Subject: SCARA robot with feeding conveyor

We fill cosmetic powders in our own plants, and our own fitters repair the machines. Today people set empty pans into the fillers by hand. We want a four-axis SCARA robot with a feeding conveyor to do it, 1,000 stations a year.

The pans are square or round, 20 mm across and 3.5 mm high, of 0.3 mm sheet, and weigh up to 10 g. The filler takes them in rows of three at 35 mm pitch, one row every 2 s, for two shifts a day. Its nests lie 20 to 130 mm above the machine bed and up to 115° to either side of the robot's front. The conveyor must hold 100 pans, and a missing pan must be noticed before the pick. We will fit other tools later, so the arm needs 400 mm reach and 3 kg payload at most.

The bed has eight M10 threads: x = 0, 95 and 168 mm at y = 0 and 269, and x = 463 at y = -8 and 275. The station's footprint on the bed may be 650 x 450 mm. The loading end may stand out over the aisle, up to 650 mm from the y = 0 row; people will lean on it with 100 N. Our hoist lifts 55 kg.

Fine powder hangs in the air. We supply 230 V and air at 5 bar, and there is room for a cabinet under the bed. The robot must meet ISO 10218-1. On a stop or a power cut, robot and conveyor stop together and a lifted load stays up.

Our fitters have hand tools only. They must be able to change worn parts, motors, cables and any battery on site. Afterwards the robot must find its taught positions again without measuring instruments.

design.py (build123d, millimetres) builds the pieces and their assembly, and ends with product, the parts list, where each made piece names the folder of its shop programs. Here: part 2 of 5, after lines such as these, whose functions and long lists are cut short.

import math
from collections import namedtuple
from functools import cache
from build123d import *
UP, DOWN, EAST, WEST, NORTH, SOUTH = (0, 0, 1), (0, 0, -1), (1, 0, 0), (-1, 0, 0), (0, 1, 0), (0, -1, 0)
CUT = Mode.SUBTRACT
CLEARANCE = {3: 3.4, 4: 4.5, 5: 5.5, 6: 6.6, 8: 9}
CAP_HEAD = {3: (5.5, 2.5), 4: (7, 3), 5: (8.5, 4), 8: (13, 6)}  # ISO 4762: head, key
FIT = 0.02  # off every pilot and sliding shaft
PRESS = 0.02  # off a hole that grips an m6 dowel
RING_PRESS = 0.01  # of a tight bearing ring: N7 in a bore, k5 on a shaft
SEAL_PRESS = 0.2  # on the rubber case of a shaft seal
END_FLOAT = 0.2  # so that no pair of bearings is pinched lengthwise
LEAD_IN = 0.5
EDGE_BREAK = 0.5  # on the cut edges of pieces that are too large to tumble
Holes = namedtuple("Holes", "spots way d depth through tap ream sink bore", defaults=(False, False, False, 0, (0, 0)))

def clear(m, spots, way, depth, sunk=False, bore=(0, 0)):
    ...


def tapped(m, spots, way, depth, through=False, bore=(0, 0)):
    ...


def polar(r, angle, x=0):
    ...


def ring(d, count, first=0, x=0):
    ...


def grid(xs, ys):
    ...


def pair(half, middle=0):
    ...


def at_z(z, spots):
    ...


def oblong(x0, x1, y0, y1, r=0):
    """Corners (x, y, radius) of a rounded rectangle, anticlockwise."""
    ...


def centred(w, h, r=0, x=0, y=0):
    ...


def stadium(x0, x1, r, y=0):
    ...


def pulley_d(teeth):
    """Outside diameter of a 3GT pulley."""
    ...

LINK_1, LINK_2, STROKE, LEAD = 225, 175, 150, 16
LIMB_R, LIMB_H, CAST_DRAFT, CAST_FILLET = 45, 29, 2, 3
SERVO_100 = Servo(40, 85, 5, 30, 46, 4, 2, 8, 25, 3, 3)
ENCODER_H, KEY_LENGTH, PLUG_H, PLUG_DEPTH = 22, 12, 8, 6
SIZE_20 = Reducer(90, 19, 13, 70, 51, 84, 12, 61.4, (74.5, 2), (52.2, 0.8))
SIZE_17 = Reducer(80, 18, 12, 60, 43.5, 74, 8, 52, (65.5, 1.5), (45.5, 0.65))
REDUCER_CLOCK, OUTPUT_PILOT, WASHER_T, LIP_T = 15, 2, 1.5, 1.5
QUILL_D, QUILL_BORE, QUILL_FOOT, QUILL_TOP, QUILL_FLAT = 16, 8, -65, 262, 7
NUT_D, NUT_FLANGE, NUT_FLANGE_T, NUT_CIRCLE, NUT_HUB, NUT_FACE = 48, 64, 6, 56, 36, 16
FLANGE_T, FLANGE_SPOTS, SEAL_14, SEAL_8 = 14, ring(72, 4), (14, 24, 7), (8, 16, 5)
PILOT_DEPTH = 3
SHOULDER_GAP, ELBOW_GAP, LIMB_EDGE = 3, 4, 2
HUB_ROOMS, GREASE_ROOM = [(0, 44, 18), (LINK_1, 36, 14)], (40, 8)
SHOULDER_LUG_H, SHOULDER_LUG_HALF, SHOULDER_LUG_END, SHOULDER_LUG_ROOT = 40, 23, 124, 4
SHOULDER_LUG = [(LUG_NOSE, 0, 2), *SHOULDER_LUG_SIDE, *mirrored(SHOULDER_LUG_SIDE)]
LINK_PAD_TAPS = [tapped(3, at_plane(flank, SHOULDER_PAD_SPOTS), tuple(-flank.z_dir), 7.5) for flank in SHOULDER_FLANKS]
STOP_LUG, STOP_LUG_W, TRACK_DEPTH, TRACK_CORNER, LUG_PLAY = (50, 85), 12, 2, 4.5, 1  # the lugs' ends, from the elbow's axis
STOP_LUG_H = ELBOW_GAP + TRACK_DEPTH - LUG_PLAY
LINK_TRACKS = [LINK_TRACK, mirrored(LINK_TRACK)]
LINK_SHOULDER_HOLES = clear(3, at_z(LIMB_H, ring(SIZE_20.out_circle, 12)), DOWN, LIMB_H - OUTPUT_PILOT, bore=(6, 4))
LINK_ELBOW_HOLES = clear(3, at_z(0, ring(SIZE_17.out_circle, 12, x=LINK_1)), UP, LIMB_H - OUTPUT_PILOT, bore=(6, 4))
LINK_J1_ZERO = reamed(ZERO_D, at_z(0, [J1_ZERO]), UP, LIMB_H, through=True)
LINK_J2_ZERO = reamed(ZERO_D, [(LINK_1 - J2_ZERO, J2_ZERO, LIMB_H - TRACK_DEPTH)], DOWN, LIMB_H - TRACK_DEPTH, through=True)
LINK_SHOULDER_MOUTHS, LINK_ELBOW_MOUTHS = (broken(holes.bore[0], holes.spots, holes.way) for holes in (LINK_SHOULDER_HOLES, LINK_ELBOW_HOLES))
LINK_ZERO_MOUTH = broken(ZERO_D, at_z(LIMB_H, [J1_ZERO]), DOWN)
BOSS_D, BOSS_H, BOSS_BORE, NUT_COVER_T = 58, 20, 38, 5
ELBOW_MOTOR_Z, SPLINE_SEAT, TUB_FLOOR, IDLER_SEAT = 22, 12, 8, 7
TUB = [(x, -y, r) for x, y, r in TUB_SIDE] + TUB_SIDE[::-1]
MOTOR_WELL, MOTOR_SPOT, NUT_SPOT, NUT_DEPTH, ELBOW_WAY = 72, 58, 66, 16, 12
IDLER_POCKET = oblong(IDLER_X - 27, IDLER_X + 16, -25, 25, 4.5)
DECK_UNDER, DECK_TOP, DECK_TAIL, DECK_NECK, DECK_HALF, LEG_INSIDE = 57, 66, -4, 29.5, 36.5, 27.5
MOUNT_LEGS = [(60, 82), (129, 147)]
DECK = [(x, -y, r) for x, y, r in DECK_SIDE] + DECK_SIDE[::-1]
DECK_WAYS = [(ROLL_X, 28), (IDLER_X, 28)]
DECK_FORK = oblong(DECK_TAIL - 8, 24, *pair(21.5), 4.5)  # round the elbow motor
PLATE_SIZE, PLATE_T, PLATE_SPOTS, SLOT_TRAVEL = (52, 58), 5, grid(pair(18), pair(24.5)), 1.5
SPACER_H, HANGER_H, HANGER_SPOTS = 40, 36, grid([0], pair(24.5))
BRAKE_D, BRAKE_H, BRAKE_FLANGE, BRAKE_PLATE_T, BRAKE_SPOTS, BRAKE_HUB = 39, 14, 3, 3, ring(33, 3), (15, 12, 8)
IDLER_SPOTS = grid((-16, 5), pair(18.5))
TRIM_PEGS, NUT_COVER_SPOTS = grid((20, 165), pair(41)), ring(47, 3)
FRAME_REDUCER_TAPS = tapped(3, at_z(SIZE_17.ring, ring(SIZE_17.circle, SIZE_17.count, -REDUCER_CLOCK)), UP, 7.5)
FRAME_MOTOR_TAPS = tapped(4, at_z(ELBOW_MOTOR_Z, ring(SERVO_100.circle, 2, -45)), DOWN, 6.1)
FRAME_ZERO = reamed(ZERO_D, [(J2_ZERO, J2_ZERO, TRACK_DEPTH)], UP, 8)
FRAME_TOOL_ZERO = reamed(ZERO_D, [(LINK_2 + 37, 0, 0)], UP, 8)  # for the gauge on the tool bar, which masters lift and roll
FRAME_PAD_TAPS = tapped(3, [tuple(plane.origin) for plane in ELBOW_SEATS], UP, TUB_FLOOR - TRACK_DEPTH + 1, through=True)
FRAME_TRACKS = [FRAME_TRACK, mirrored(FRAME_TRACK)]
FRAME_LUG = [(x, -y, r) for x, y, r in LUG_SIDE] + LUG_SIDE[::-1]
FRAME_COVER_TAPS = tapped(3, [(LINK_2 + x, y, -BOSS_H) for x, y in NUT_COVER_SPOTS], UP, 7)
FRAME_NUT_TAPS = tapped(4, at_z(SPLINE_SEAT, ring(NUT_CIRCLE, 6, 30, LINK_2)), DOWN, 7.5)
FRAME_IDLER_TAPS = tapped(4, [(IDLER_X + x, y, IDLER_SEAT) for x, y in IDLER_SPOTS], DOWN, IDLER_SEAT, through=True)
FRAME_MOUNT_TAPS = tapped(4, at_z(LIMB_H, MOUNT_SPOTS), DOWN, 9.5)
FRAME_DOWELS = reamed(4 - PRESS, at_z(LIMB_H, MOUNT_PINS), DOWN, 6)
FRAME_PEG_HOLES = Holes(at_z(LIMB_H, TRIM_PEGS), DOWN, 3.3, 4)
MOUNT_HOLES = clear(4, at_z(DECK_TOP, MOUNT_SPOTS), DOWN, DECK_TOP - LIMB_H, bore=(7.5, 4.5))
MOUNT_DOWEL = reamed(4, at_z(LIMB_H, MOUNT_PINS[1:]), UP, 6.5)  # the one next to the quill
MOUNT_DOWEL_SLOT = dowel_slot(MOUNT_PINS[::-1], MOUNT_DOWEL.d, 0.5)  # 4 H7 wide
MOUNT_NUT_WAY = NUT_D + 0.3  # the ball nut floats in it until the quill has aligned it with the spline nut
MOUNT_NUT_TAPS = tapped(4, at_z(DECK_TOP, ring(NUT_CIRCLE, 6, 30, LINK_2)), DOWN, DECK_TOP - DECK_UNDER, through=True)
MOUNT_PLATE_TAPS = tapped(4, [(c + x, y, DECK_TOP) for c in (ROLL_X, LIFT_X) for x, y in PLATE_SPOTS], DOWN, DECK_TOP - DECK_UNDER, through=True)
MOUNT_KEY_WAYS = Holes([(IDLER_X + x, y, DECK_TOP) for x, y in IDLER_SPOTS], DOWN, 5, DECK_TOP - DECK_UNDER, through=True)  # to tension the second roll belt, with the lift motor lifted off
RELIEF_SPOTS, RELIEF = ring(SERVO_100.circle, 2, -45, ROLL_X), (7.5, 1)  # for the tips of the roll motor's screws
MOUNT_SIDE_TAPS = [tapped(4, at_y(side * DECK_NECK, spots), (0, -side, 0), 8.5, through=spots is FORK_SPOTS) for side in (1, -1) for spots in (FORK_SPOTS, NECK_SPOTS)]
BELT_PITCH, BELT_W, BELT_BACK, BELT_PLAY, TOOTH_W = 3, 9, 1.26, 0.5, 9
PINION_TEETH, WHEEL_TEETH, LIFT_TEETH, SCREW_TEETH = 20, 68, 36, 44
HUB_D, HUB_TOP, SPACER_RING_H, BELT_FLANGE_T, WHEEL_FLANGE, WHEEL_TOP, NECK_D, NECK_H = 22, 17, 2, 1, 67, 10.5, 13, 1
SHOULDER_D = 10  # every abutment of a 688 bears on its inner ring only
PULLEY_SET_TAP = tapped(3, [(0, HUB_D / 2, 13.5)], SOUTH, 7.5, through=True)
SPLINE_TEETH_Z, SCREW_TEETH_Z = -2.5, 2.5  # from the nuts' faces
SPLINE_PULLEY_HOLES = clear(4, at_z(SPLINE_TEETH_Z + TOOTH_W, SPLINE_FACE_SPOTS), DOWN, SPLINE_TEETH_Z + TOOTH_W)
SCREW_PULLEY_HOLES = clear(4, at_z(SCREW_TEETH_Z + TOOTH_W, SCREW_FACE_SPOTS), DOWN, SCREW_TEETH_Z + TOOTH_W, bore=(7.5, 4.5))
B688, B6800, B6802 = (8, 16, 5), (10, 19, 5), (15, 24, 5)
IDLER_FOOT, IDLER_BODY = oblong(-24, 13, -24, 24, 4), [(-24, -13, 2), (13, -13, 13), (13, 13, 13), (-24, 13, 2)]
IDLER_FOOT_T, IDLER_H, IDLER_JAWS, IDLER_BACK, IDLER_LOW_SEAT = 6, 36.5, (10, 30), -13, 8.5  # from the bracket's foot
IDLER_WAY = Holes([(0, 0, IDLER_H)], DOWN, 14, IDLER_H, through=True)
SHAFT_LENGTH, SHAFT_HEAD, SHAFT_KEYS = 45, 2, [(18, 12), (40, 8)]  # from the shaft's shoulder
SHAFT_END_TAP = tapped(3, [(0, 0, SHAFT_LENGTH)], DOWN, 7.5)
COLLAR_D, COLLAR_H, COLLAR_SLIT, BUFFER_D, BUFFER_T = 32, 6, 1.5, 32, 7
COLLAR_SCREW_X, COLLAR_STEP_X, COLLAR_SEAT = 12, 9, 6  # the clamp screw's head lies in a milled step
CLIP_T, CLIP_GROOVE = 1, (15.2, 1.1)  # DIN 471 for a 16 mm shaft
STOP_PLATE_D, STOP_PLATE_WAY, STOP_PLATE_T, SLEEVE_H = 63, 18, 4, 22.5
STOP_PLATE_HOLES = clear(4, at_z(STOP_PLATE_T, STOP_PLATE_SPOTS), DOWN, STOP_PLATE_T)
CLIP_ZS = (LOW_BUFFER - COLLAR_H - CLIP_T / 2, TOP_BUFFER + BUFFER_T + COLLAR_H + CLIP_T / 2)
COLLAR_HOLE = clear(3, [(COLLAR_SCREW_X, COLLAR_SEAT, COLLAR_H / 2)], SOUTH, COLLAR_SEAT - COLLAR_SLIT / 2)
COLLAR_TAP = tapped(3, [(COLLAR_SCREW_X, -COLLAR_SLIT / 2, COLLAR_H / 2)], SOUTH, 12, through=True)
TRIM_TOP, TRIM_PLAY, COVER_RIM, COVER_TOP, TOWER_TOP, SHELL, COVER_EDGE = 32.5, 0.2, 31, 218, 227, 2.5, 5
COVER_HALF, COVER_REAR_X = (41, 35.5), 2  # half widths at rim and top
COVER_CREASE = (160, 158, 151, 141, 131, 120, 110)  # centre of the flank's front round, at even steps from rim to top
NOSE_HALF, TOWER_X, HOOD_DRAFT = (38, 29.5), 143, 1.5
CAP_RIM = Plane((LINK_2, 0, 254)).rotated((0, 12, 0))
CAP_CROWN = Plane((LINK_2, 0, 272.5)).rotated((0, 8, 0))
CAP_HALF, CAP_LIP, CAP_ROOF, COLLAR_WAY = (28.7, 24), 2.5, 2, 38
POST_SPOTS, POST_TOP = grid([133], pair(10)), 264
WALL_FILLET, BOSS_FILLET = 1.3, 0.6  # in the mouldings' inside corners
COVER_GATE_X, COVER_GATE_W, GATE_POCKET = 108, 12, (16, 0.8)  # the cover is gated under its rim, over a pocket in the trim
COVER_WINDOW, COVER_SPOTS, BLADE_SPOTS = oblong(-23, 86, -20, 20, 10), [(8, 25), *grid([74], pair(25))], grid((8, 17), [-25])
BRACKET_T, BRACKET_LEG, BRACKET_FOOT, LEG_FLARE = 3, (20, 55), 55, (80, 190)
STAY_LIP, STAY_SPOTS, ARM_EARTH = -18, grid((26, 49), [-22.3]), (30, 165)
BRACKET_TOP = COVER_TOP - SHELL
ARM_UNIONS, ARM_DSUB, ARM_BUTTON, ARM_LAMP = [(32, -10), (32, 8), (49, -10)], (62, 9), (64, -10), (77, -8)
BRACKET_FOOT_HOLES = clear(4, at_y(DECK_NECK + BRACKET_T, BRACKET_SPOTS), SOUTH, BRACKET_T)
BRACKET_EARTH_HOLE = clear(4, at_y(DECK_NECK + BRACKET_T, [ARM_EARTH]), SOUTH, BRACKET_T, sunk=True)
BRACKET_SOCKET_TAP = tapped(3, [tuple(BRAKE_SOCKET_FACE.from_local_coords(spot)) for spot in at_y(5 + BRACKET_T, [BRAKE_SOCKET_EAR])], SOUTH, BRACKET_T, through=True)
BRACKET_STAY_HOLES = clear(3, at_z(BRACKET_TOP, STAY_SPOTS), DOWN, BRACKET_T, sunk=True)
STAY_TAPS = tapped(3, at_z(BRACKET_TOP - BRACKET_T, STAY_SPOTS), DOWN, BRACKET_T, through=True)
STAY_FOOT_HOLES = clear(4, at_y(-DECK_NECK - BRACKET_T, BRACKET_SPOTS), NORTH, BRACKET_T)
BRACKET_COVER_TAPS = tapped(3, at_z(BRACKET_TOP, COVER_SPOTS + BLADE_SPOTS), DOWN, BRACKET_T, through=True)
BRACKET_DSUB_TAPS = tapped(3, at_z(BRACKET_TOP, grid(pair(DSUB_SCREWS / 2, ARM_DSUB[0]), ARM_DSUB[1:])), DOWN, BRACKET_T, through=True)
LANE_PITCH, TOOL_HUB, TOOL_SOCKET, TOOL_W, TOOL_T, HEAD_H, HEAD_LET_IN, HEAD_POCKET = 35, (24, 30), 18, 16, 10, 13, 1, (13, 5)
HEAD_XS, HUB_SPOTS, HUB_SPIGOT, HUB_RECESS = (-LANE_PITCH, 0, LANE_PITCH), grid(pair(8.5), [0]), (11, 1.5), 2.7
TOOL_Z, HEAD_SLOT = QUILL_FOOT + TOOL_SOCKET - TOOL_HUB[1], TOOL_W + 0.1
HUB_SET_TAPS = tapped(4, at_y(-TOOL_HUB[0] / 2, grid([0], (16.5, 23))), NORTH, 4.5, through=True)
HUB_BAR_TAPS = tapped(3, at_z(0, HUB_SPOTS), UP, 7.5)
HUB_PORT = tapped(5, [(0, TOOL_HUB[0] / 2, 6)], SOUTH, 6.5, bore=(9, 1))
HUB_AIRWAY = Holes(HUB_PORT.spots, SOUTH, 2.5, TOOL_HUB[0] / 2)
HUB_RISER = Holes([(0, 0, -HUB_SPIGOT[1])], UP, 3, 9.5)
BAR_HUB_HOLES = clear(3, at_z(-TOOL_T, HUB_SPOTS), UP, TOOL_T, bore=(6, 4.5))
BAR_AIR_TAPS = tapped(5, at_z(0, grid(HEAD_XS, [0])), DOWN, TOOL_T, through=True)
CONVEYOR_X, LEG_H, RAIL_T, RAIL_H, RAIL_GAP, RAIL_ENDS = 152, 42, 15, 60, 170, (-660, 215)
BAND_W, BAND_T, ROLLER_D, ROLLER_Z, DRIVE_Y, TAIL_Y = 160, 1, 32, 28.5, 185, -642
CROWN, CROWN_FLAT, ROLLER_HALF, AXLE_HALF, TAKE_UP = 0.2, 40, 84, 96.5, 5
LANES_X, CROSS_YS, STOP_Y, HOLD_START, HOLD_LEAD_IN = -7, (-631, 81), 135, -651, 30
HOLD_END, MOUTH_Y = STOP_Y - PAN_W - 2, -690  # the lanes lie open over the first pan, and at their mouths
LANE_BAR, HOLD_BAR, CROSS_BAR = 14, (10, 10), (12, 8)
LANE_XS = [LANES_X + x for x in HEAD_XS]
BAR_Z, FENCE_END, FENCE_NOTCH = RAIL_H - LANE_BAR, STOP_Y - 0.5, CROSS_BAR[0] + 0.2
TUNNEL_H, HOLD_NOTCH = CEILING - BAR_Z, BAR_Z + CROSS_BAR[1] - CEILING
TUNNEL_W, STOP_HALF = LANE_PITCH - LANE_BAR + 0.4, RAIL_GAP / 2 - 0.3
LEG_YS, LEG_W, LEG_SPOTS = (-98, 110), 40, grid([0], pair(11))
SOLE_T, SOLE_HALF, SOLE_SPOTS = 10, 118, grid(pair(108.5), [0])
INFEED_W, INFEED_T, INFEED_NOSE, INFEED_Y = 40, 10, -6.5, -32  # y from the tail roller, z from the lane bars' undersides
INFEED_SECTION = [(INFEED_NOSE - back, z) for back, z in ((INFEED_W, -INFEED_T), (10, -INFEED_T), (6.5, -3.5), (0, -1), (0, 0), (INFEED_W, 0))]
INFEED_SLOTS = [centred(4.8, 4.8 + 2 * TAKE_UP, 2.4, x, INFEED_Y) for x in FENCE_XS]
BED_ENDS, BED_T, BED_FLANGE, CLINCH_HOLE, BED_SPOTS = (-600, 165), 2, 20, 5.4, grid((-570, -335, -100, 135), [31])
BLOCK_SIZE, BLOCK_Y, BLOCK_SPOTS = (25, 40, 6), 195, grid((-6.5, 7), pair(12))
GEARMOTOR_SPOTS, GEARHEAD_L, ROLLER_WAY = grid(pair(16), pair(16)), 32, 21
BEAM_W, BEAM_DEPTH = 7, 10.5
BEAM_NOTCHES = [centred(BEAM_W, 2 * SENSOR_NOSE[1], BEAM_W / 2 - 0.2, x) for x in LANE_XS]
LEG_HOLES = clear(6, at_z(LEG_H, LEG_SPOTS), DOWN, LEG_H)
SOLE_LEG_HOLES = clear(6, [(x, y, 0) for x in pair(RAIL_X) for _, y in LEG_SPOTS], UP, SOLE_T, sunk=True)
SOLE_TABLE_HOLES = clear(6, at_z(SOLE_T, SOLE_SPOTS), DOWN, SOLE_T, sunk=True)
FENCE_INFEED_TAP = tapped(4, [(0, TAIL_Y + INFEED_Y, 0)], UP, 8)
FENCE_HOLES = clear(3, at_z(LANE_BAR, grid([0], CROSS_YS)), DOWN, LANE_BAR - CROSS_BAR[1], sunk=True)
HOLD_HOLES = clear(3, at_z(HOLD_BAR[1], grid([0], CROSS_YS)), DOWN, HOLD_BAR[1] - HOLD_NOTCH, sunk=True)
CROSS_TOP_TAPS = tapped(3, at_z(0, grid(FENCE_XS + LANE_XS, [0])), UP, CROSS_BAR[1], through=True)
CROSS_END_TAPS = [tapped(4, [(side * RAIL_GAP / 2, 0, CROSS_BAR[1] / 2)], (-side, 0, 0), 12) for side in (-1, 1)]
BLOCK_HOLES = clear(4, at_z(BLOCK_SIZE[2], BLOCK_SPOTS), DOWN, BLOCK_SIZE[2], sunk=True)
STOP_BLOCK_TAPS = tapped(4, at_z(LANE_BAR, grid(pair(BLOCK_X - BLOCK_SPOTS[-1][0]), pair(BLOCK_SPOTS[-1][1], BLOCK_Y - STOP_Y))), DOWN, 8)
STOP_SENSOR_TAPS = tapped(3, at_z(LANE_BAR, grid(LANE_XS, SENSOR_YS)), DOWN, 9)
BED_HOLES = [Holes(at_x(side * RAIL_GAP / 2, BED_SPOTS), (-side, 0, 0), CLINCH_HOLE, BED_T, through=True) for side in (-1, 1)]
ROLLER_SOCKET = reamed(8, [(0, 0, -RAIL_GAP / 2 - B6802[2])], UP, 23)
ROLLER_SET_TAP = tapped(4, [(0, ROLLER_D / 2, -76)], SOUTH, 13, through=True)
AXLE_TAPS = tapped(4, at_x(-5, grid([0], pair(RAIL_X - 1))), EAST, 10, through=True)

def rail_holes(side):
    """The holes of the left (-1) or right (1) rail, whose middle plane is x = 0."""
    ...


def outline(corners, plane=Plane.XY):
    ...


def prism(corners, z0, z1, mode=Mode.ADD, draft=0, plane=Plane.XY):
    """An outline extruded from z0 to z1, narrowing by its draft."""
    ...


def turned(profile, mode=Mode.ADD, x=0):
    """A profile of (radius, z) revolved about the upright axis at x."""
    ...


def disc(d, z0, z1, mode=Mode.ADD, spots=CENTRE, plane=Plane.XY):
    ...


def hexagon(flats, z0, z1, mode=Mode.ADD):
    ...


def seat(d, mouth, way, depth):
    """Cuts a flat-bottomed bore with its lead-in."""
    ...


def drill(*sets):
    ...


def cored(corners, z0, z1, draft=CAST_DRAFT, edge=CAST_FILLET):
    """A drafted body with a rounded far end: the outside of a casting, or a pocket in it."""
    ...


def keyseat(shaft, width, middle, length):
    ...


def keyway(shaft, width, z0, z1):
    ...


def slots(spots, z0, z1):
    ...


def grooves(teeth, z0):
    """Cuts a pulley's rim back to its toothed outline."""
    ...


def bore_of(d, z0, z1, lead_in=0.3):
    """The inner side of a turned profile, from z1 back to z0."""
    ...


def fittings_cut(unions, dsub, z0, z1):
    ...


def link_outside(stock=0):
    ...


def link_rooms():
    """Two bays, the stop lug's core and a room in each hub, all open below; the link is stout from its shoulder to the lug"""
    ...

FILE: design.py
def make_inner_link():
    with BuildPart() as link:
        add(link_outside())
        prism(SHOULDER_LUG, 0, -SHOULDER_LUG_H)
        fillet(link.faces().sort_by_distance((0, 0, 0))[0].inner_wires()[0].edges(), SHOULDER_LUG_ROOT)
        add(link_rooms(), mode=CUT)
        lug_tip, underside = link.faces().filter_by(Plane.XY).sort_by(Axis.Z)[:2]
        lug_root = underside.inner_wires().sort_by_distance((SHOULDER_LUG_END, 0, 0))[0]
        chamfer(lug_tip.edges() + (underside.edges() - lug_root.edges()), EDGE_BREAK)
        for track in LINK_TRACKS:
            prism(track, LIMB_H - TRACK_DEPTH, LIMB_H + STOP_LUG_H, CUT)
        seat(SIZE_20.output, (0, 0, 0), UP, OUTPUT_PILOT)  # 70 H7
        seat(SIZE_17.output, (LINK_1, 0, LIMB_H), DOWN, OUTPUT_PILOT)  # 60 H7
        disc(GREASE_ROOM[0], LIMB_H - GREASE_ROOM[1], LIMB_H, CUT, [(LINK_1, 0)])
        drill(LINK_SHOULDER_HOLES, LINK_ELBOW_HOLES, *LINK_PAD_TAPS, LINK_J1_ZERO, LINK_J2_ZERO, LINK_SHOULDER_MOUTHS, LINK_ELBOW_MOUTHS, LINK_ZERO_MOUTH)
    return link.part


def frame_outside(stock=0):
    with BuildPart() as outside:
        add(cored(stadium(0, LINK_2, LIMB_R), LIMB_H + 2, 0, edge=LIMB_EDGE))
        prism(stadium(LINK_2, LINK_2, BOSS_D / 2), 0, -BOSS_H - stock, draft=CAST_DRAFT)
        fillet(outside.edges().filter_by(GeomType.CIRCLE).sort_by_distance((LINK_2 - BOSS_D / 2, 0, 0))[0], LIMB_EDGE)
        prism(FRAME_LUG, 0, -STOP_LUG_H - stock, draft=CAST_DRAFT)
        fillet(outside.edges().filter_by_position(Axis.Z, 0, 0).filter_by_position(Axis.X, *STOP_LUG), CAST_FILLET / 2)
        split(bisect_by=Plane.XY.offset(LIMB_H + stock), keep=Keep.BOTTOM)
    return outside.part


def frame_rooms():
    """The tub for belts and pulleys, and the elbow motor's well"""
    with BuildPart() as tub:
        add(cored(TUB, LIMB_H + 2, TUB_FLOOR))
        add(cored(stadium(LINK_2, LINK_2, 40), 0, SPLINE_SEAT + 1, edge=LIMB_EDGE), mode=CUT)
    return [tub.part, cored(stadium(0, 0, MOTOR_WELL / 2), LIMB_H + 2, ELBOW_MOTOR_Z + 1)]


def frame_wells(stock):
    """What the die cores of the reducer's seat and of the quill's way."""
    with BuildPart() as wells:
        add(cored(stadium(0, 0, SIZE_17.d / 2 - stock), 0, SIZE_17.ring - stock))
        prism(stadium(LINK_2, LINK_2, BOSS_BORE / 2 - stock), -BOSS_H - stock, SPLINE_SEAT + 1, draft=CAST_DRAFT)
    return wells.part


def make_arm_frame():
    with BuildPart() as frame:
        add(frame_outside())
        add(frame_rooms(), mode=CUT)
        seat(SIZE_17.d, (0, 0, 0), UP, SIZE_17.ring)  # 80 H7
        disc(MOTOR_SPOT, ELBOW_MOTOR_Z, LIMB_H, CUT)
        seat(SERVO_100.pilot, (0, 0, ELBOW_MOTOR_Z), DOWN, PILOT_DEPTH)  # 30 H7
        seat(SEAL_8[1], (0, 0, ELBOW_MOTOR_Z - PILOT_DEPTH), DOWN, SEAL_8[2] + LEAD_IN)
        disc(ELBOW_WAY, 0, LIMB_H, CUT)
        prism(IDLER_POCKET, IDLER_SEAT, LIMB_H, CUT)
        disc(NUT_SPOT, SPLINE_SEAT, LIMB_H, CUT, [(LINK_2, 0)])
        seat(NUT_D, (LINK_2, 0, SPLINE_SEAT), DOWN, NUT_DEPTH)  # 48 H7
        seat(BOSS_BORE, (LINK_2, 0, -BOSS_H), UP, BOSS_H)
        for track in FRAME_TRACKS:
            prism(track, -STOP_LUG_H, TRACK_DEPTH, CUT)
        drill(FRAME_REDUCER_TAPS, FRAME_MOTOR_TAPS, FRAME_ZERO, FRAME_TOOL_ZERO, FRAME_PAD_TAPS, FRAME_COVER_TAPS, FRAME_NUT_TAPS, FRAME_IDLER_TAPS, FRAME_MOUNT_TAPS, FRAME_DOWELS, FRAME_PEG_HOLES)
    return frame.part


def make_nut_mount():
    (rear0, rear1), (front0, front1) = MOUNT_LEGS
    with BuildPart() as mount:
        prism(DECK, LIMB_H, DECK_TOP)
        for x0, x1 in ((DECK_TAIL, rear0), (rear1, front0), (front1, LINK_1)):
            prism(oblong(x0, x1, *pair(LIMB_R)), LIMB_H, DECK_UNDER, CUT)
        prism(oblong(0, LINK_1, *pair(LEG_INSIDE)), LIMB_H, DECK_UNDER, CUT)
        prism(DECK_FORK, DECK_UNDER, DECK_TOP, CUT)
        seat(MOUNT_NUT_WAY, (LINK_2, 0, DECK_TOP), DOWN, DECK_TOP - DECK_UNDER)
        for x, d in DECK_WAYS:
            disc(d, DECK_UNDER, DECK_TOP, CUT, [(x, 0)])
        disc(RELIEF[0], DECK_TOP - RELIEF[1], DECK_TOP, CUT, RELIEF_SPOTS)
        prism(MOUNT_DOWEL_SLOT, LIMB_H, LIMB_H + MOUNT_DOWEL.depth, CUT)
        drill(MOUNT_HOLES, MOUNT_DOWEL, MOUNT_NUT_TAPS, MOUNT_PLATE_TAPS, MOUNT_KEY_WAYS, *MOUNT_SIDE_TAPS)
    return mount.part


NUT_COVER_OUTSIDE = [(27, -NUT_COVER_T), (28, 1 - NUT_COVER_T), (28, 0), (BOSS_BORE / 2 - 0.1, 0), (BOSS_BORE / 2 - 0.1, 1.5), (BOSS_BORE / 2 - 0.6, 2)]
NUT_COVER_INSIDE = [(16.5, 2), (16.5, -2.5), (8.5, -2.5), (8.5, -NUT_COVER_T)]
NUT_COVER_HOLES = clear(3, at_z(-NUT_COVER_T, NUT_COVER_SPOTS), UP, NUT_COVER_T)


def make_nut_cover():
    with BuildPart() as cover:
        turned(NUT_COVER_OUTSIDE + NUT_COVER_INSIDE)
        drill(NUT_COVER_HOLES)
    return cover.part


# ---------------------------------------------------------------- lift and roll drives

def make_motor_plate():
    with BuildPart() as plate:
        prism(centred(*PLATE_SIZE, 3), 0, PLATE_T)
        slots(PLATE_SPOTS, 0, PLATE_T)
        seat(SERVO_100.pilot, (0, 0, PLATE_T), DOWN, PLATE_T)  # 30 H7
        drill(PLATE_MOTOR_TAPS, PLATE_HANGER_HOLES)
    return plate.part


PLATE_MOTOR_TAPS = tapped(4, at_z(PLATE_T, ring(SERVO_100.circle, 2, -45)), DOWN, PLATE_T, through=True)
PLATE_HANGER_HOLES = clear(3, at_z(PLATE_T, HANGER_SPOTS), DOWN, PLATE_T)
BRAKE_PLATE_TAPS = tapped(3, at_z(0, BRAKE_SPOTS + HANGER_SPOTS), DOWN, BRAKE_PLATE_T, through=True)


def make_brake_plate():
    with BuildPart() as plate:
        disc(BRAKE_D + 3, -BRAKE_PLATE_T, 0)
        prism(centred(14, PLATE_SIZE[1], 3), -BRAKE_PLATE_T, 0)
        disc(17, -BRAKE_PLATE_T, 0, CUT)
        drill(BRAKE_PLATE_TAPS)
    return plate.part


def make_idler_bracket():
    with BuildPart() as bracket:
        prism(IDLER_FOOT, 0, IDLER_FOOT_T)
        prism(IDLER_BODY, IDLER_FOOT_T, IDLER_H)
        prism(oblong(IDLER_BACK, 20, -20, 20), *IDLER_JAWS, CUT)
        slots(IDLER_SPOTS, 0, IDLER_FOOT_T)
        drill(IDLER_WAY)
        seat(B688[1] - RING_PRESS, (0, 0, 0), UP, IDLER_LOW_SEAT)  # 16 N7
        seat(B688[1] - RING_PRESS, (0, 0, IDLER_H), DOWN, B688[2] + END_FLOAT)
    return bracket.part


SHAFT_OUTSIDE = [(SHOULDER_D / 2, -SHAFT_HEAD), (SHOULDER_D / 2, 0), (4, 0), (4, SHAFT_LENGTH - LEAD_IN), (4 - LEAD_IN, SHAFT_LENGTH)]


def make_idler_shaft():
    with BuildPart() as shaft:
        turned([(0, -SHAFT_HEAD), *SHAFT_OUTSIDE, (0, SHAFT_LENGTH)])
        for middle, length in SHAFT_KEYS:
            keyseat(8, 3, middle, length)
        drill(SHAFT_END_TAP)
    return shaft.part


def toothed(teeth, z0):
    return [(pulley_d(teeth) / 2, z0), (pulley_d(teeth) / 2, z0 + TOOTH_W)]


PINION_OUTSIDE = [(NECK_D / 2, -NECK_H), (NECK_D / 2, 0), *toothed(PINION_TEETH, 0), (HUB_D / 2, TOOTH_W), (HUB_D / 2, HUB_TOP)]
LIFT_PULLEY_OUTSIDE = [(BRAKE_HUB[0] / 2 - LEAD_IN, -BRAKE_HUB[2]), (BRAKE_HUB[0] / 2, LEAD_IN - BRAKE_HUB[2]), (BRAKE_HUB[0] / 2, 0), *toothed(LIFT_TEETH, 0),
                       (19.5, TOOTH_W), (19.5, TOOTH_W + 1.2), (HUB_D / 2, TOOTH_W + 1.2), (HUB_D / 2, HUB_TOP)]
WHEEL_OUTSIDE = [(SHOULDER_D / 2, -2), (SHOULDER_D / 2, -1), (WHEEL_FLANGE / 2, -1), (WHEEL_FLANGE / 2, 0), *toothed(WHEEL_TEETH, 0), (HUB_D / 2, TOOTH_W), (HUB_D / 2, WHEEL_TOP)]
SPLINE_PULLEY_OUTSIDE = [(WHEEL_FLANGE / 2, -5), (WHEEL_FLANGE / 2, SPLINE_TEETH_Z), *toothed(WHEEL_TEETH, SPLINE_TEETH_Z)]
SPLINE_PULLEY_INSIDE = [(9, SPLINE_TEETH_Z + TOOTH_W), (9, 0), (NUT_HUB / 2, 0), (NUT_HUB / 2, LEAD_IN - 5), (NUT_HUB / 2 + LEAD_IN, -5)]
SCREW_PULLEY_OUTSIDE = [(22, -2), (22, SCREW_TEETH_Z), *toothed(SCREW_TEETH, SCREW_TEETH_Z)]
SCREW_PULLEY_INSIDE = [(9.25, SCREW_TEETH_Z + TOOTH_W), (9.25, 0), (NUT_HUB / 2, 0), (NUT_HUB / 2, LEAD_IN - 2), (NUT_HUB / 2 + LEAD_IN, -2)]


def make_small_pulley():
    with BuildPart() as pulley:
        turned(PINION_OUTSIDE + bore_of(8, -NECK_H, HUB_TOP))
        grooves(PINION_TEETH, 0)
        keyway(8, 3, -NECK_H, HUB_TOP)
        drill(PULLEY_SET_TAP)
    return pulley.part


def make_lift_pulley():
    d, flats, long = BRAKE_HUB
    with BuildPart() as pulley:
        turned(LIFT_PULLEY_OUTSIDE + bore_of(8, -long, HUB_TOP))
        grooves(LIFT_TEETH, 0)
        for y in pair((flats + d) / 2):
            prism(centred(d, d, y=y), -long, 0, CUT)
        keyway(8, 3, -long, HUB_TOP)
        drill(PULLEY_SET_TAP)
    return pulley.part


def make_idler_pulley():
    with BuildPart() as pulley:
        turned(WHEEL_OUTSIDE + bore_of(8, WHEEL_OUTSIDE[0][1], WHEEL_TOP))
        grooves(WHEEL_TEETH, 0)
        keyway(8, 3, WHEEL_OUTSIDE[0][1], WHEEL_TOP)
        drill(WHEEL_HOLES)
    return pulley.part


WHEEL_HOLES = Holes(at_z(TOOTH_W, ring(44, 6, 30)), DOWN, 10, TOOTH_W + 1, through=True)  # they pass a key to the bracket's screws


def make_spline_pulley():
    with BuildPart() as pulley:
        turned(SPLINE_PULLEY_OUTSIDE + SPLINE_PULLEY_INSIDE)
        grooves(WHEEL_TEETH, SPLINE_TEETH_Z)
        drill(SPLINE_PULLEY_HOLES)
    return pulley.part


def make_nut_pulley():
    with BuildPart() as pulley:
        turned(SCREW_PULLEY_OUTSIDE + SCREW_PULLEY_INSIDE)
        grooves(SCREW_TEETH, SCREW_TEETH_Z)
        drill(SCREW_PULLEY_HOLES)
    return pulley.part


def make_belt_flange():
    with BuildPart() as flange:
        disc(HUB_D, 0, BELT_FLANGE_T)
        disc(8.3, 0, BELT_FLANGE_T, CUT)
    return flange.part


def make_stop_plate():
    """It stands over the ball nut's pulley and takes the upper buffer."""
    with BuildPart() as plate:
        disc(STOP_PLATE_D, 0, STOP_PLATE_T)
        disc(STOP_PLATE_WAY, 0, STOP_PLATE_T, CUT)
        drill(STOP_PLATE_HOLES)
    return plate.part


COLLAR_OUTSIDE = [(COLLAR_D / 2 - 1, 0), (COLLAR_D / 2, 1), (COLLAR_D / 2, COLLAR_H - 1), (COLLAR_D / 2 - 1, COLLAR_H)]


def make_stroke_collar():
    with BuildPart() as collar:
        turned(COLLAR_OUTSIDE + bore_of(QUILL_D, 0, COLLAR_H))
        prism(oblong(0, COLLAR_D, *pair(COLLAR_SLIT / 2)), 0, COLLAR_H, CUT)
        prism(oblong(COLLAR_STEP_X, COLLAR_D, COLLAR_SEAT, COLLAR_D), 0, COLLAR_H, CUT)
        drill(COLLAR_HOLE, COLLAR_TAP)
    return collar.part


# ---------------------------------------------------------------- harness bracket and covers

BEND_Y = DECK_NECK - BRACKET_T  # where the bend starts; its inside radius is one thickness


def bracket_top():
    """The bracket's top, with the reliefs of its bend."""
    x0, x1 = BRACKET_LEG
    return [(-27, -30, 27), (90, -30, 4), (90, 30, 4), (x1 + 3, 30, 0), (x1 + 3, BEND_Y - 3, 1.5), (x1, BEND_Y - 3, 1.5), (x1, BEND_Y, 0),
            (x0, BEND_Y, 0), (x0, BEND_Y - 3, 1.5), (x0 - 3, BEND_Y - 3, 1.5), (x0 - 3, 30, 0), (-27, 30, 27)]


def leg_side(top):
    """A leg seen from the side, (x, z): it widens to the length of the nut mount's fork."""
    x0, x1 = BRACKET_LEG
    return [(DECK_TAIL, BRACKET_FOOT, 2), (x1, BRACKET_FOOT, 2), (x1, top, 0), (x0, top, 0), (x0, LEG_FLARE[1], 0), (DECK_TAIL, LEG_FLARE[0], 0)]


def bracket_openings(z0, z1):
    disc(32.4, z0, z1, CUT)
    fittings_cut(ARM_UNIONS, ARM_DSUB, z0, z1)
    disc(8.3, z0, z1, CUT, [ARM_BUTTON, ARM_LAMP])


def bent_leg(side, top, reach):
    """A leg that stands on the nut mount's side and bends inward at its top, as far as y = reach."""
    inner, outer, under, knee = side * DECK_NECK, side * (DECK_NECK + BRACKET_T), top - BRACKET_T, top - 3 * BRACKET_T
    prism([(inner, knee, 0), (outer, knee, 0), (outer, top, 2 * BRACKET_T), (reach, top, 0), (reach, under, 0), (inner, under, BRACKET_T)][::side], *BRACKET_LEG, plane=Plane.YZ)
    prism(leg_side(knee), -inner, -outer, plane=Plane.XZ)

def make_harness_bracket():
    under = BRACKET_TOP - BRACKET_T
    with BuildPart() as bracket:
        prism(bracket_top(), under, BRACKET_TOP)
        bent_leg(1, BRACKET_TOP, BEND_Y)
        bracket_openings(under, BRACKET_TOP)
        drill(BRACKET_COVER_TAPS, BRACKET_DSUB_TAPS, BRACKET_STAY_HOLES, BRACKET_FOOT_HOLES, BRACKET_EARTH_HOLE, BRACKET_SOCKET_TAP)
    return bracket.part


def make_harness_stay():
    """The bracket's second leg, which makes a portal of it"""
    with BuildPart() as stay:
        bent_leg(-1, BRACKET_TOP - BRACKET_T, STAY_LIP)
        drill(STAY_TAPS, STAY_FOOT_HOLES)
    return stay.part


def between(ends, z, z0, z1):
    return ends[0] + (ends[1] - ends[0]) * (z - z0) / (z1 - z0)


@cache
def cover_body(wall=0):
    """The cover's outside, or with wall the room in it: flanks that roll in along a slanted crease, and the nose that rises as a tower."""
    low, top, tower = COVER_RIM - wall, COVER_TOP - wall, TOWER_TOP - wall
    heights = [low + (top - low) * k / (len(COVER_CREASE) - 1) for k in range(len(COVER_CREASE))]
    with BuildPart() as body:
        loft([outline(stadium(COVER_REAR_X, x + wall / 5, between(COVER_HALF, z, COVER_RIM, COVER_TOP) - wall), Plane.XY.offset(z)) for x, z in zip(COVER_CREASE, heights)])
        fillet(body.faces().sort_by(Axis.Z)[-1].edges(), COVER_EDGE - wall)
        lean = math.degrees(math.atan2(NOSE_HALF[0] - NOSE_HALF[1], TOWER_TOP - COVER_RIM))
        prism(stadium(TOWER_X, LINK_2, between(NOSE_HALF, low, COVER_RIM, TOWER_TOP) - wall), low, tower, draft=lean)
        if wall:
            fillet(body.edges().group_by(Axis.Z)[-1], WALL_FILLET)
        else:
            fillet(body.edges().sort_by_distance((TOWER_X - NOSE_HALF[1], 0, top))[0], WALL_FILLET)
            prism(stadium(TOWER_X, LINK_2, NOSE_HALF[1] - SHELL - 0.15), tower, tower + 3, draft=3)
            prism(stadium(TOWER_X, LINK_2, NOSE_HALF[1] - SHELL - 1.6), tower + 3, tower, CUT, draft=3)
        for x, y in POST_SPOTS:
            prism(stadium(x, x, 6.5 - 0.8 * wall, y), tower, POST_TOP - wall, draft=HOOD_DRAFT)
            fillet(body.edges(Select.LAST).group_by(Axis.Z)[0], WALL_FILLET)
        if wall:
            fillet(body.edges().group_by(Axis.Z)[-1], BOSS_FILLET)
    return body.part


def cover_openings():
    with BuildPart() as openings:
        prism(COVER_WINDOW, BRACKET_TOP, COVER_TOP)
        disc(3.8, BRACKET_TOP, COVER_TOP, spots=COVER_SPOTS + BLADE_SPOTS)
        disc(COLLAR_WAY, TOWER_TOP - SHELL, TOWER_TOP, spots=[(LINK_2, 0)])
        disc(CLEARANCE[3], POST_TOP - SHELL, POST_TOP, spots=POST_SPOTS)
    return openings.part


def make_arm_cover():
    with BuildPart() as cover:
        add(cover_body())
        add(cover_body(SHELL), mode=CUT)
        add(cover_openings(), mode=CUT)
    return cover.part


def hood_body(wall=0):
    with BuildPart() as body:
        prism(stadium(TOWER_X, LINK_2, NOSE_HALF[1] - wall), TOWER_TOP, CAP_CROWN.origin.Z, draft=HOOD_DRAFT)
        split(bisect_by=CAP_RIM, keep=Keep.BOTTOM)
    return body.part


def make_quill_hood():
    with BuildPart() as hood:
        add(hood_body())
        add(hood_body(SHELL), mode=CUT)
    return hood.part


def cap_section(half, plane, drop=0):
    """The tower's outline on a slanted plane, lowered by drop."""
    stretch = 1 / plane.z_dir.Z
    return outline(oblong((TOWER_X - LINK_2 - half) * stretch, half * stretch, -half, half, half), Plane(plane.origin - (0, 0, drop), plane.x_dir, plane.z_dir))


def cap_body():
    with BuildPart() as body:
        loft([cap_section(CAP_HALF[0], CAP_RIM), cap_section(CAP_HALF[0] - 0.05, CAP_RIM, -2), cap_section(CAP_HALF[1], CAP_CROWN)], ruled=True)
        fillet(body.faces().sort_by(Axis.Z)[-1].edges(), 3)
    return body.part


def make_cap():
    """It closes the tower over the quill and its collar."""
    lip = CAP_HALF[0] - SHELL - 0.45
    with BuildPart() as cap:
        add(cap_body())
        loft([cap_section(lip - 0.2, CAP_RIM, CAP_LIP), cap_section(lip, CAP_RIM)], ruled=True)
        with BuildPart(mode=CUT) as room:
            loft([cap_section(lip - 1.3, CAP_RIM, CAP_LIP), cap_section(CAP_HALF[1] - 1.6, CAP_CROWN, CAP_ROOF)], ruled=True)
            fillet(room.faces().sort_by(Axis.Z)[-1].edges(), WALL_FILLET)
        for x, y in POST_SPOTS:  # screw bosses
            prism(stadium(x, x, 3.1, y), POST_TOP + 13.5, POST_TOP, draft=1)
            fillet(cap.edges(Select.NEW), BOSS_FILLET)
            prism(stadium(x, x, 1.2, y), POST_TOP, POST_TOP + 12, CUT, draft=0.5)
    return cap.part


def make_cover_trim():
    with BuildPart() as trim:
        prism(stadium(0, LINK_2, LIMB_R), LIMB_H, TRIM_TOP, draft=1)
        fillet(trim.edges().group_by(Axis.Z)[-1], 1)
        for inset, floor in ((-TRIM_PLAY, COVER_RIM), (3.5, LIMB_H)):
            prism(stadium(COVER_REAR_X, COVER_CREASE[0], COVER_HALF[0] - inset), floor, TRIM_TOP, CUT)
            disc(2 * (NOSE_HALF[0] - inset), floor, TRIM_TOP, CUT, [(LINK_2, 0)])
        prism(oblong(*pair(GATE_POCKET[0] / 2, COVER_GATE_X), -COVER_HALF[0] - TRIM_PLAY, 0), COVER_RIM - GATE_POCKET[1], COVER_RIM, CUT)
        for x, y in TRIM_PEGS:
            prism(stadium(x, x, 1.4, y), LIMB_H, LIMB_H - 3, draft=3)
    return trim.part


# ---------------------------------------------------------------- suction tool

HUB_OUTSIDE = [(HUB_SPIGOT[0] / 2 - 0.3, -HUB_SPIGOT[1]), (HUB_SPIGOT[0] / 2 - FIT, 0.3 - HUB_SPIGOT[1]), (HUB_SPIGOT[0] / 2 - FIT, 0), (TOOL_HUB[0] / 2, 0),
               (TOOL_HUB[0] / 2, TOOL_HUB[1] - LEAD_IN), (TOOL_HUB[0] / 2 - LEAD_IN, TOOL_HUB[1])]
HUB_INSIDE = [(QUILL_D / 2 + LEAD_IN, TOOL_HUB[1]), (QUILL_D / 2, TOOL_HUB[1] - LEAD_IN), (QUILL_D / 2, TOOL_HUB[1] - TOOL_SOCKET)]  # 16 H7


def make_tool_hub():
    with BuildPart() as hub:
        turned([(0, -HUB_SPIGOT[1]), *HUB_OUTSIDE, *HUB_INSIDE, (0, TOOL_HUB[1] - TOOL_SOCKET)])
        drill(HUB_SET_TAPS, HUB_BAR_TAPS, HUB_RISER, HUB_PORT, HUB_AIRWAY)
    return hub.part


def make_tool_bar():
    with BuildPart() as bar:
        prism(centred(2 * LANE_PITCH + TOOL_W, TOOL_W), -TOOL_T, 0)
        for x in HEAD_XS:
            prism(centred(HEAD_SLOT, TOOL_W, x=x), -TOOL_T, HEAD_LET_IN - TOOL_T, CUT)
        seat(HUB_SPIGOT[0], (0, 0, 0), DOWN, HUB_RECESS)
        drill(BAR_HUB_HOLES, BAR_AIR_TAPS)
    return bar.part


HEAD_HOLE = clear(5, [(0, 0, -HEAD_H)], UP, HEAD_H, bore=HEAD_POCKET)
HEAD_SET_TAP = tapped(3, [(-TOOL_W / 2, 0, -5)], EAST, 6, through=True)  # it locks the cup's stem


def make_suction_head():
    with BuildPart() as head:
        prism(centred(TOOL_W, TOOL_W), -HEAD_H, 0)
        chamfer(head.edges().group_by(Axis.Z)[0], LEAD_IN)
        drill(HEAD_HOLE, HEAD_SET_TAP)
    return head.part


# ---------------------------------------------------------------- conveyor

def side_rail(side):
    inside = -side * RAIL_T / 2
    with BuildPart() as rail:
        prism(oblong(*pair(RAIL_T / 2), *RAIL_ENDS), 0, RAIL_H)
        chamfer(rail.edges().filter_by(Plane.YZ), EDGE_BREAK)
        seat(ROLLER_WAY, (-inside, DRIVE_Y, ROLLER_Z), (-side, 0, 0), RAIL_T)
        seat(B6802[1], (inside, DRIVE_Y, ROLLER_Z), (side, 0, 0), B6802[2] + END_FLOAT)  # 24 H7, so that the rail slides off for a change of belt
        prism(TAKE_UP_SLOT, inside, inside + side * SLOT_DEPTH, CUT, plane=Plane.YZ)
        drill(*rail_holes(side).values())
    return rail.part


TAKE_UP_SLOT, SLOT_DEPTH = stadium(*pair(TAKE_UP, TAIL_Y), B6800[0] / 2 + 0.05, ROLLER_Z), AXLE_HALF - RAIL_GAP / 2 + 0.2


def make_left_rail():
    return side_rail(-1)


def make_right_rail():
    return side_rail(1)


def make_conveyor_leg():
    with BuildPart() as leg:
        prism(centred(RAIL_T, LEG_W), 0, LEG_H)
        drill(LEG_HOLES)
    return leg.part


def make_conveyor_foot():
    """It ties two legs together and is screwed down from above, so that the conveyor lifts off whole"""
    with BuildPart() as foot:
        prism(centred(2 * SOLE_HALF, LEG_W), 0, SOLE_T)
        drill(SOLE_LEG_HOLES, SOLE_TABLE_HOLES)
    return foot.part


def make_lane_bar():
    with BuildPart() as bar:
        prism(oblong(*pair(LANE_BAR / 2), MOUTH_Y, FENCE_END), 0, LANE_BAR)
        for y in CROSS_YS:
            prism(centred(LANE_BAR, FENCE_NOTCH, y=y), 0, CROSS_BAR[1], CUT)
        drill(FENCE_HOLES, FENCE_INFEED_TAP)
    return bar.part


def make_hold_down_bar():
    wide, high = HOLD_BAR
    lean = high / 2 * math.tan(math.radians(HOLD_LEAD_IN))
    with BuildPart() as bar:
        prism([(HOLD_START + lean, 0, 0), (HOLD_END, 0, 0), (HOLD_END, high, 0), (HOLD_START - lean, high, 0)], *pair(wide / 2), plane=Plane.YZ)
        for y in CROSS_YS:
            prism(centred(wide, FENCE_NOTCH, y=y), 0, HOLD_NOTCH, CUT)
        drill(HOLD_HOLES)
    return bar.part


def make_infeed_plate():
    """The floor of the lanes' mouths. Its nose follows the belt round the tail roller and closes the nip; it slides with the take-up"""
    with BuildPart() as plate:
        prism([(y, z, 0) for y, z in INFEED_SECTION], *pair(STOP_HALF), plane=Plane.YZ)
        for slot in INFEED_SLOTS:
            prism(slot, -INFEED_T, 0, CUT)
    return plate.part


def make_cross_bar():
    with BuildPart() as bar:
        prism(centred(RAIL_GAP, CROSS_BAR[0]), 0, CROSS_BAR[1])
        for x in LANE_XS:  # the pans pass under it
            prism(centred(TUNNEL_W, CROSS_BAR[0], x=x), 0, TUNNEL_H, CUT)
        drill(CROSS_TOP_TAPS, *CROSS_END_TAPS)
    return bar.part


def make_end_stop():
    with BuildPart() as stop:
        prism(oblong(*pair(STOP_HALF), 0, RAIL_ENDS[1] - STOP_Y), 0, LANE_BAR)
        for notch in BEAM_NOTCHES:
            prism(notch, LANE_BAR - BEAM_DEPTH, LANE_BAR, CUT)
        drill(STOP_BLOCK_TAPS, STOP_SENSOR_TAPS)
    return stop.part


def make_corner_block():
    with BuildPart() as block:
        prism(centred(*BLOCK_SIZE[:2]), 0, BLOCK_SIZE[2])
        drill(BLOCK_HOLES)
    return block.part


BED_TOP = ROLLER_Z + ROLLER_D / 2 - 0.2


def make_slider_bed():
    out, inner, under, hem = RAIL_GAP / 2, RAIL_GAP / 2 - BED_T, BED_TOP - BED_T, BED_TOP - BED_FLANGE
    half = [(inner, under, BED_T), (inner, hem, 0), (out, hem, 0), (out, BED_TOP, 2 * BED_T)]
    with BuildPart() as bed:
        prism(half + [(-x, z, r) for x, z, r in half[::-1]], -BED_ENDS[1], -BED_ENDS[0], plane=Plane.XZ)
        drill(*BED_HOLES)
    return bed.part


def both_ends(half):
    """A turned profile that is the same at both ends, from its upper half."""
    return [(r, -z) for r, z in half[::-1]] + half


BARREL = [(ROLLER_D / 2, CROWN_FLAT), (ROLLER_D / 2 - CROWN, ROLLER_HALF)]
JOURNAL_END, JOURNAL_R = RAIL_GAP / 2 + B6802[2], (B6802[0] + RING_PRESS) / 2  # 15 k5
DRIVE_ROLLER_HALF = [*BARREL, (8.75, ROLLER_HALF), (8.75, RAIL_GAP / 2), (JOURNAL_R, RAIL_GAP / 2), (JOURNAL_R, JOURNAL_END - LEAD_IN), (JOURNAL_R - LEAD_IN, JOURNAL_END)]
TAIL_SEAT_R, AXLE_SHOULDER = (B6800[1] - RING_PRESS) / 2, ROLLER_HALF - B6800[2] - END_FLOAT / 2
TAIL_SEAT = [(8, ROLLER_HALF - B6800[2]), (TAIL_SEAT_R, ROLLER_HALF - B6800[2]), (TAIL_SEAT_R, ROLLER_HALF - LEAD_IN), (TAIL_SEAT_R + LEAD_IN, ROLLER_HALF)]
AXLE_END = [(6, AXLE_SHOULDER), (B6800[0] / 2, AXLE_SHOULDER), (B6800[0] / 2, AXLE_HALF - LEAD_IN), (B6800[0] / 2 - LEAD_IN, AXLE_HALF)]


def make_drive_roller():
    with BuildPart() as roller:
        turned(both_ends([*DRIVE_ROLLER_HALF, (0, JOURNAL_END)]))
        drill(ROLLER_SOCKET, ROLLER_SET_TAP)
    return roller.part


def make_tail_roller():
    with BuildPart() as roller:
        turned(both_ends(BARREL + TAIL_SEAT[::-1]))
    return roller.part


def make_tail_axle():
    with BuildPart() as axle:
        turned(both_ends([*AXLE_END, (0, AXLE_HALF)]))
        drill(AXLE_TAPS)
    return axle.part


# ---------------------------------------------------------------- standard parts

def shank(m, length):
    return [(m / 2, 0.12 * m - length), (0.38 * m, -length), (0, -length)]


@cache
def make_cap_screw(m, length, high=0):
    (head, key), high = CAP_HEAD.get(m, (10, 5)), high or m
    with BuildPart() as screw:
        turned([(0, high), (head / 2 - 0.08 * m, high), (head / 2, high - 0.1 * m), (head / 2, 0), (m / 2, 0), *shank(m, length)])
        hexagon(key, 0.45 * high, high, CUT)
    return screw.part


@cache
def make_button_screw(m, length):
    with BuildPart() as screw:
        with BuildSketch(Plane.XZ):
            with BuildLine():
                rim = Polyline((0.95 * m, 0.08 * m), (0.95 * m, 0), (m / 2, 0), *shank(m, length), (0, 0.55 * m), (0.4 * m, 0.55 * m))
                RadiusArc(rim @ 1, rim @ 0, 0.9 * m)
            make_face()
        revolve(axis=Axis.Z)
        hexagon(m / 2 + 0.5, 0.22 * m, m, CUT)
    return screw.part


@cache
def make_sunk_screw(m, length):
    with BuildPart() as screw:
        turned([(0, 0), (1.12 * m, 0), (m / 2, -0.62 * m), *shank(m, length)])
        hexagon({3: 2, 4: 2.5, 6: 4, 8: 5}[m], -0.44 * m, 0, CUT)
    return screw.part


@cache
def make_set_screw(m, length):
    with BuildPart() as screw:
        turned([(0, 0), (m / 2, 0), *shank(m, length)])
        hexagon(m / 2, -m / 2, 0, CUT)
    return screw.part


def make_stop_buffer(size, holes):
    with BuildPart() as pad:
        prism(centred(*size[:2]), 0, size[2])
        drill(holes)
    return pad.part


def make_nylon_insert_nut():
    with BuildPart() as nut:
        hexagon(7, 0, 3.2)
        turned([(0, 3.2), (3.3, 3.2), (2.8, 5), (0, 5)])
        disc(4, 0, 5, CUT)
    return nut.part


def make_clinch_nut():
    with BuildPart() as nut:
        turned([(2, -0.9), (CLINCH_HOLE / 2, -0.9), (CLINCH_HOLE / 2, 0), (3.95, 0), (3.95, 2), (2, 2)])
    return nut.part


def make_tapping_screw():
    with BuildPart() as screw:
        turned([(0, 2.4), (1.8, 2.4), (2.75, 1.4), (2.75, 0), (1.45, 0), (1.45, -7.2), (0.3, -9.5), (0, -9.5)])
        for size in ((3, 0.7), (0.7, 3)):
            prism(centred(*size), 1.1, 2.4, CUT)
    return screw.part


def make_dowel(d, length):
    with BuildPart() as dowel:
        disc(d, 0, length)
        chamfer(dowel.edges().filter_by(GeomType.CIRCLE), d / 10)
    return dowel.part


@cache
def make_ring(bore, outside, width):
    with BuildPart() as part:
        disc(outside, 0, width)
        disc(bore, 0, width, CUT)
    return part.part


def make_circlip():
    """DIN 471, 16 x 1."""
    with BuildPart() as clip:
        disc(18.8, *pair(CLIP_T / 2), spots=[(-0.4, 0)])
        prism(oblong(6, 11.3, -5, 5, 1.5), *pair(CLIP_T / 2))
        disc(CLIP_GROOVE[0], *pair(CLIP_T / 2), CUT)
        prism(oblong(0, QUILL_D, -1, 1), *pair(CLIP_T / 2), CUT)
        disc(1.7, *pair(CLIP_T / 2), CUT, grid([9.3], pair(2.9)))
    return clip.part


def make_inner_ring(bore, outside, width):
    return make_ring(bore, bore + 0.32 * (outside - bore), width)


def make_outer_ring(bore, outside, width):
    return make_ring(bore + 0.32 * (outside - bore) + 0.06, outside, width)


def make_o_ring(bore, cord):
    with BuildPart() as seal:
        Torus((bore + cord) / 2, cord / 2)
    return seal.part


def make_lip_seal(shaft, outside, width):
    r, big = shaft / 2, (outside + SEAL_PRESS) / 2
    with BuildPart() as seal:
        turned([(r + 0.6, 0), (big, 0), (big, width), (big - 1.2, width), (big - 1.2, 1.2), (r + 1.6, 1.2), (r + 1.6, width - 0.5), (r + 0.5, width - 0.5), (r - 0.1, width - 1.5)])
    return seal.part


def make_key(width, length):
    """DIN 6885 A, lying along z on x = 0."""
    with BuildPart() as key:
        prism(centred(width, length, width / 2), 0, width, plane=Plane.YZ)
    return key.part


def make_spacer(m, flats, length, stud):
    with BuildPart() as spacer:
        hexagon(flats, 0, length)
        turned([(0, 0), (m / 2, 0), *shank(m, stud)])
        disc(m, length - 2.5 * m, length, CUT)
    return spacer.part


# ---------------------------------------------------------------- bought drives

def sockets(servo):
    """The faces of a servo's power and encoder sockets."""
    return [Plane((-servo.side / 2 - 1, y, z - servo.length), x_dir=NORTH, z_dir=WEST) for y, z in ((-5, ENCODER_H + 9), (5, ENCODER_H / 2))]


# The noses of the plugs: none enters another's socket, however it is turned.
POWER_PLUG, ENCODER_PLUG, BRAKE_PLUG, USER_PLUG, PLUG_WALL = (8, 6), (10, 4.5), (7, 7), (21, 4), 1.4


def keyed(size):
    """A plug's nose, with one corner cut off."""
    x, y = size[0] / 2, size[1] / 2
    return [(-x, -y, 0), (x, -y, 0), (x, y - 1.5, 0), (x - 1.5, y, 0), (-x, y, 0)]


def housing_of(size):
    return centred(size[0] + 2 * PLUG_WALL, size[1] + 2 * PLUG_WALL, 1)


def socket(plane, size):
    prism(housing_of(size), -PLUG_DEPTH - 1, 0, plane=plane)
    prism(keyed(size), -PLUG_DEPTH, 0, CUT, plane=plane)


def rotor_profile(servo, play=0):
    r, magnets, tail = servo.shaft / 2 + play, servo.side / 4 + 10 * play, ENCODER_H + 2 - servo.length
    return [(0, tail - play), (r, tail - play), (r, tail + 10 - play), (magnets, tail + 10 - play), (magnets, play - 11), (r, play - 11), (r, servo.reach - 0.3), (r - 0.3, servo.reach), (0, servo.reach)]


def make_servo_stator(servo):
    corners, relief = ring(servo.circle, 4, 45), CAP_HEAD[servo.screw][0] / 2 + 0.6
    with BuildPart() as stator:
        prism(centred(servo.side, servo.side, servo.side / 8), ENCODER_H - servo.length, 0)
        for x, y in corners:
            prism(centred(20, 20, relief, x + math.copysign(10 - relief, x), y + math.copysign(10 - relief, y)), -servo.length, -servo.flange, CUT)
        disc(servo.pilot - FIT, 0, 2.5)
        disc(CLEARANCE[servo.screw], -servo.flange, 0, CUT, ring(servo.circle, servo.count, 45))
        turned(rotor_profile(servo, 0.03), CUT)
        socket(sockets(servo)[0], POWER_PLUG)
    return stator.part


def key_middle(servo):
    return servo.reach - 0.5 - KEY_LENGTH / 2


def make_servo_rotor(servo):
    with BuildPart() as rotor:
        turned(rotor_profile(servo))
        keyseat(servo.shaft, servo.key, key_middle(servo), KEY_LENGTH)
        disc(servo.end_screw, servo.reach - 10, servo.reach, CUT)
    return rotor.part


def make_servo_encoder(servo):
    with BuildPart() as encoder:
        disc(servo.side - 2, -servo.length, ENCODER_H - servo.length)
        chamfer(encoder.edges().group_by(Axis.Z)[0], 1.5)
        socket(sockets(servo)[1], ENCODER_PLUG)
    return encoder.part


def make_plug(size):
    with BuildPart() as plug:
        prism(housing_of(size), 0, PLUG_H)
        prism(keyed((size[0] + PRESS, size[1])), -PLUG_DEPTH, 0)
    return plug.part


def roller_race(unit, play):
    """The crossed roller track, upward."""
    r, z = (unit.output - FIT) / 2 + play, (unit.ring + 2.5) / 2
    return [(r, z - 2.5), (r + 2.5, z), (r, z + 2.5)]


def seal_groove(bore, cord, face, way):
    turned([(bore / 2 - 0.1 * cord, face), (bore / 2 + 1.25 * cord, face), (bore / 2 + 1.25 * cord, face + way * 0.8 * cord), (bore / 2 - 0.1 * cord, face + way * 0.8 * cord)], CUT)


def make_flexspline(unit):
    """The hat-shaped flexspline with the output bearing's outer ring."""
    r, cup, race = (unit.d - FIT) / 2, unit.teeth / 2 - 0.05, roller_race(unit, 0.03)
    with BuildPart() as spline:
        turned([(cup - 0.6, 0), (r - 0.3, 0), (r, 0.3), (r, unit.ring), (race[0][0], unit.ring), *race[::-1], (race[0][0], 2), (cup, 2), (cup, unit.height - 0.5), (cup - 0.6, unit.height - 0.5)])
        seal_groove(*unit.seal, 0, 1)
        disc(3.5, 0, unit.ring, CUT, ring(unit.circle, unit.count, REDUCER_CLOCK))
    return spline.part


def make_circular_spline(unit):
    """The circular spline, which is the output bearing's inner ring."""
    r = (unit.output - FIT) / 2
    with BuildPart() as spline:
        turned([(unit.teeth / 2, 2.5), (r, 2.5), *roller_race(unit, 0), (r, unit.height - 0.3), (r - 0.3, unit.height), (unit.teeth / 2, unit.height)])
        seal_groove(*unit.out_seal, unit.height, -1)
        disc(3, unit.height - 9, unit.height, CUT, ring(unit.out_circle, 12))
    return spline.part


def make_wave_generator(unit, servo):
    """It slides on the motor's keyed shaft, as far as the lip that the end screw clamps to the shaft's end."""
    cam, hub, end = unit.teeth / 2 - 0.7, servo.shaft / 2 + 5, unit.height - 3
    hole, bore = CLEARANCE[servo.end_screw] / 2, servo.shaft / 2 + FIT
    with BuildPart() as generator:
        turned([(hub, 3), (hub, end - 4), (cam, end - 4), (cam, end + 2), (hub + 1, end + 2), (hub + 1, end + LIP_T), (hole, end + LIP_T), (hole, end),
                (bore, end), (bore, 3.3), (bore + 0.3, 3)])
        keyway(servo.shaft, servo.key, 3, end + LIP_T)  # cut right through, lip and all
    return generator.part


BALL_CIRCLE, SCREW_TRACK_D, SCREW_TRACK_START = 16.6, 2.9, -24
SPLINE_TRACKS = [polar(BALL_CIRCLE / 2, angle) for angle in (25, 155, 205, 335)]


def make_quill():
    """Ball screw spline shaft: one helical track crosses four straight ones."""
    r = (QUILL_D - FIT) / 2
    with BuildPart() as turn:
        with BuildLine():
            track = Helix(LEAD, LEAD, BALL_CIRCLE / 2)
        with BuildSketch(Plane(track @ 0, z_dir=track % 0)):
            Circle(SCREW_TRACK_D / 2)
        sweep(is_frenet=True)
    with BuildPart() as quill:
        turned([(r - LEAD_IN, QUILL_FOOT), (r, QUILL_FOOT + LEAD_IN), (r, QUILL_TOP - LEAD_IN), (r - LEAD_IN, QUILL_TOP), *bore_of(QUILL_BORE, QUILL_FOOT, QUILL_TOP)])
        disc(2.5, QUILL_FOOT, QUILL_TOP, CUT, SPLINE_TRACKS)
        with Locations(*[(0, 0, z) for z in range(SCREW_TRACK_START, math.ceil(QUILL_TOP) + 2, LEAD)]):
            add(turn.part, mode=CUT)
        prism(oblong(-r, r, -QUILL_D, -QUILL_FLAT), QUILL_FOOT + 2, QUILL_FOOT + 14, CUT)
        for z in CLIP_ZS:
            turned([corner[:2] for corner in oblong(CLIP_GROOVE[0] / 2, QUILL_D, *pair(CLIP_GROOVE[1] / 2, z))], CUT)
    return quill.part


def ball_rows(play):
    r = (NUT_HUB - FIT) / 2 + play
    return [point for z in (-10, 1) for point in ((r, z - 2), (r + 2, z), (r, z + 2))]
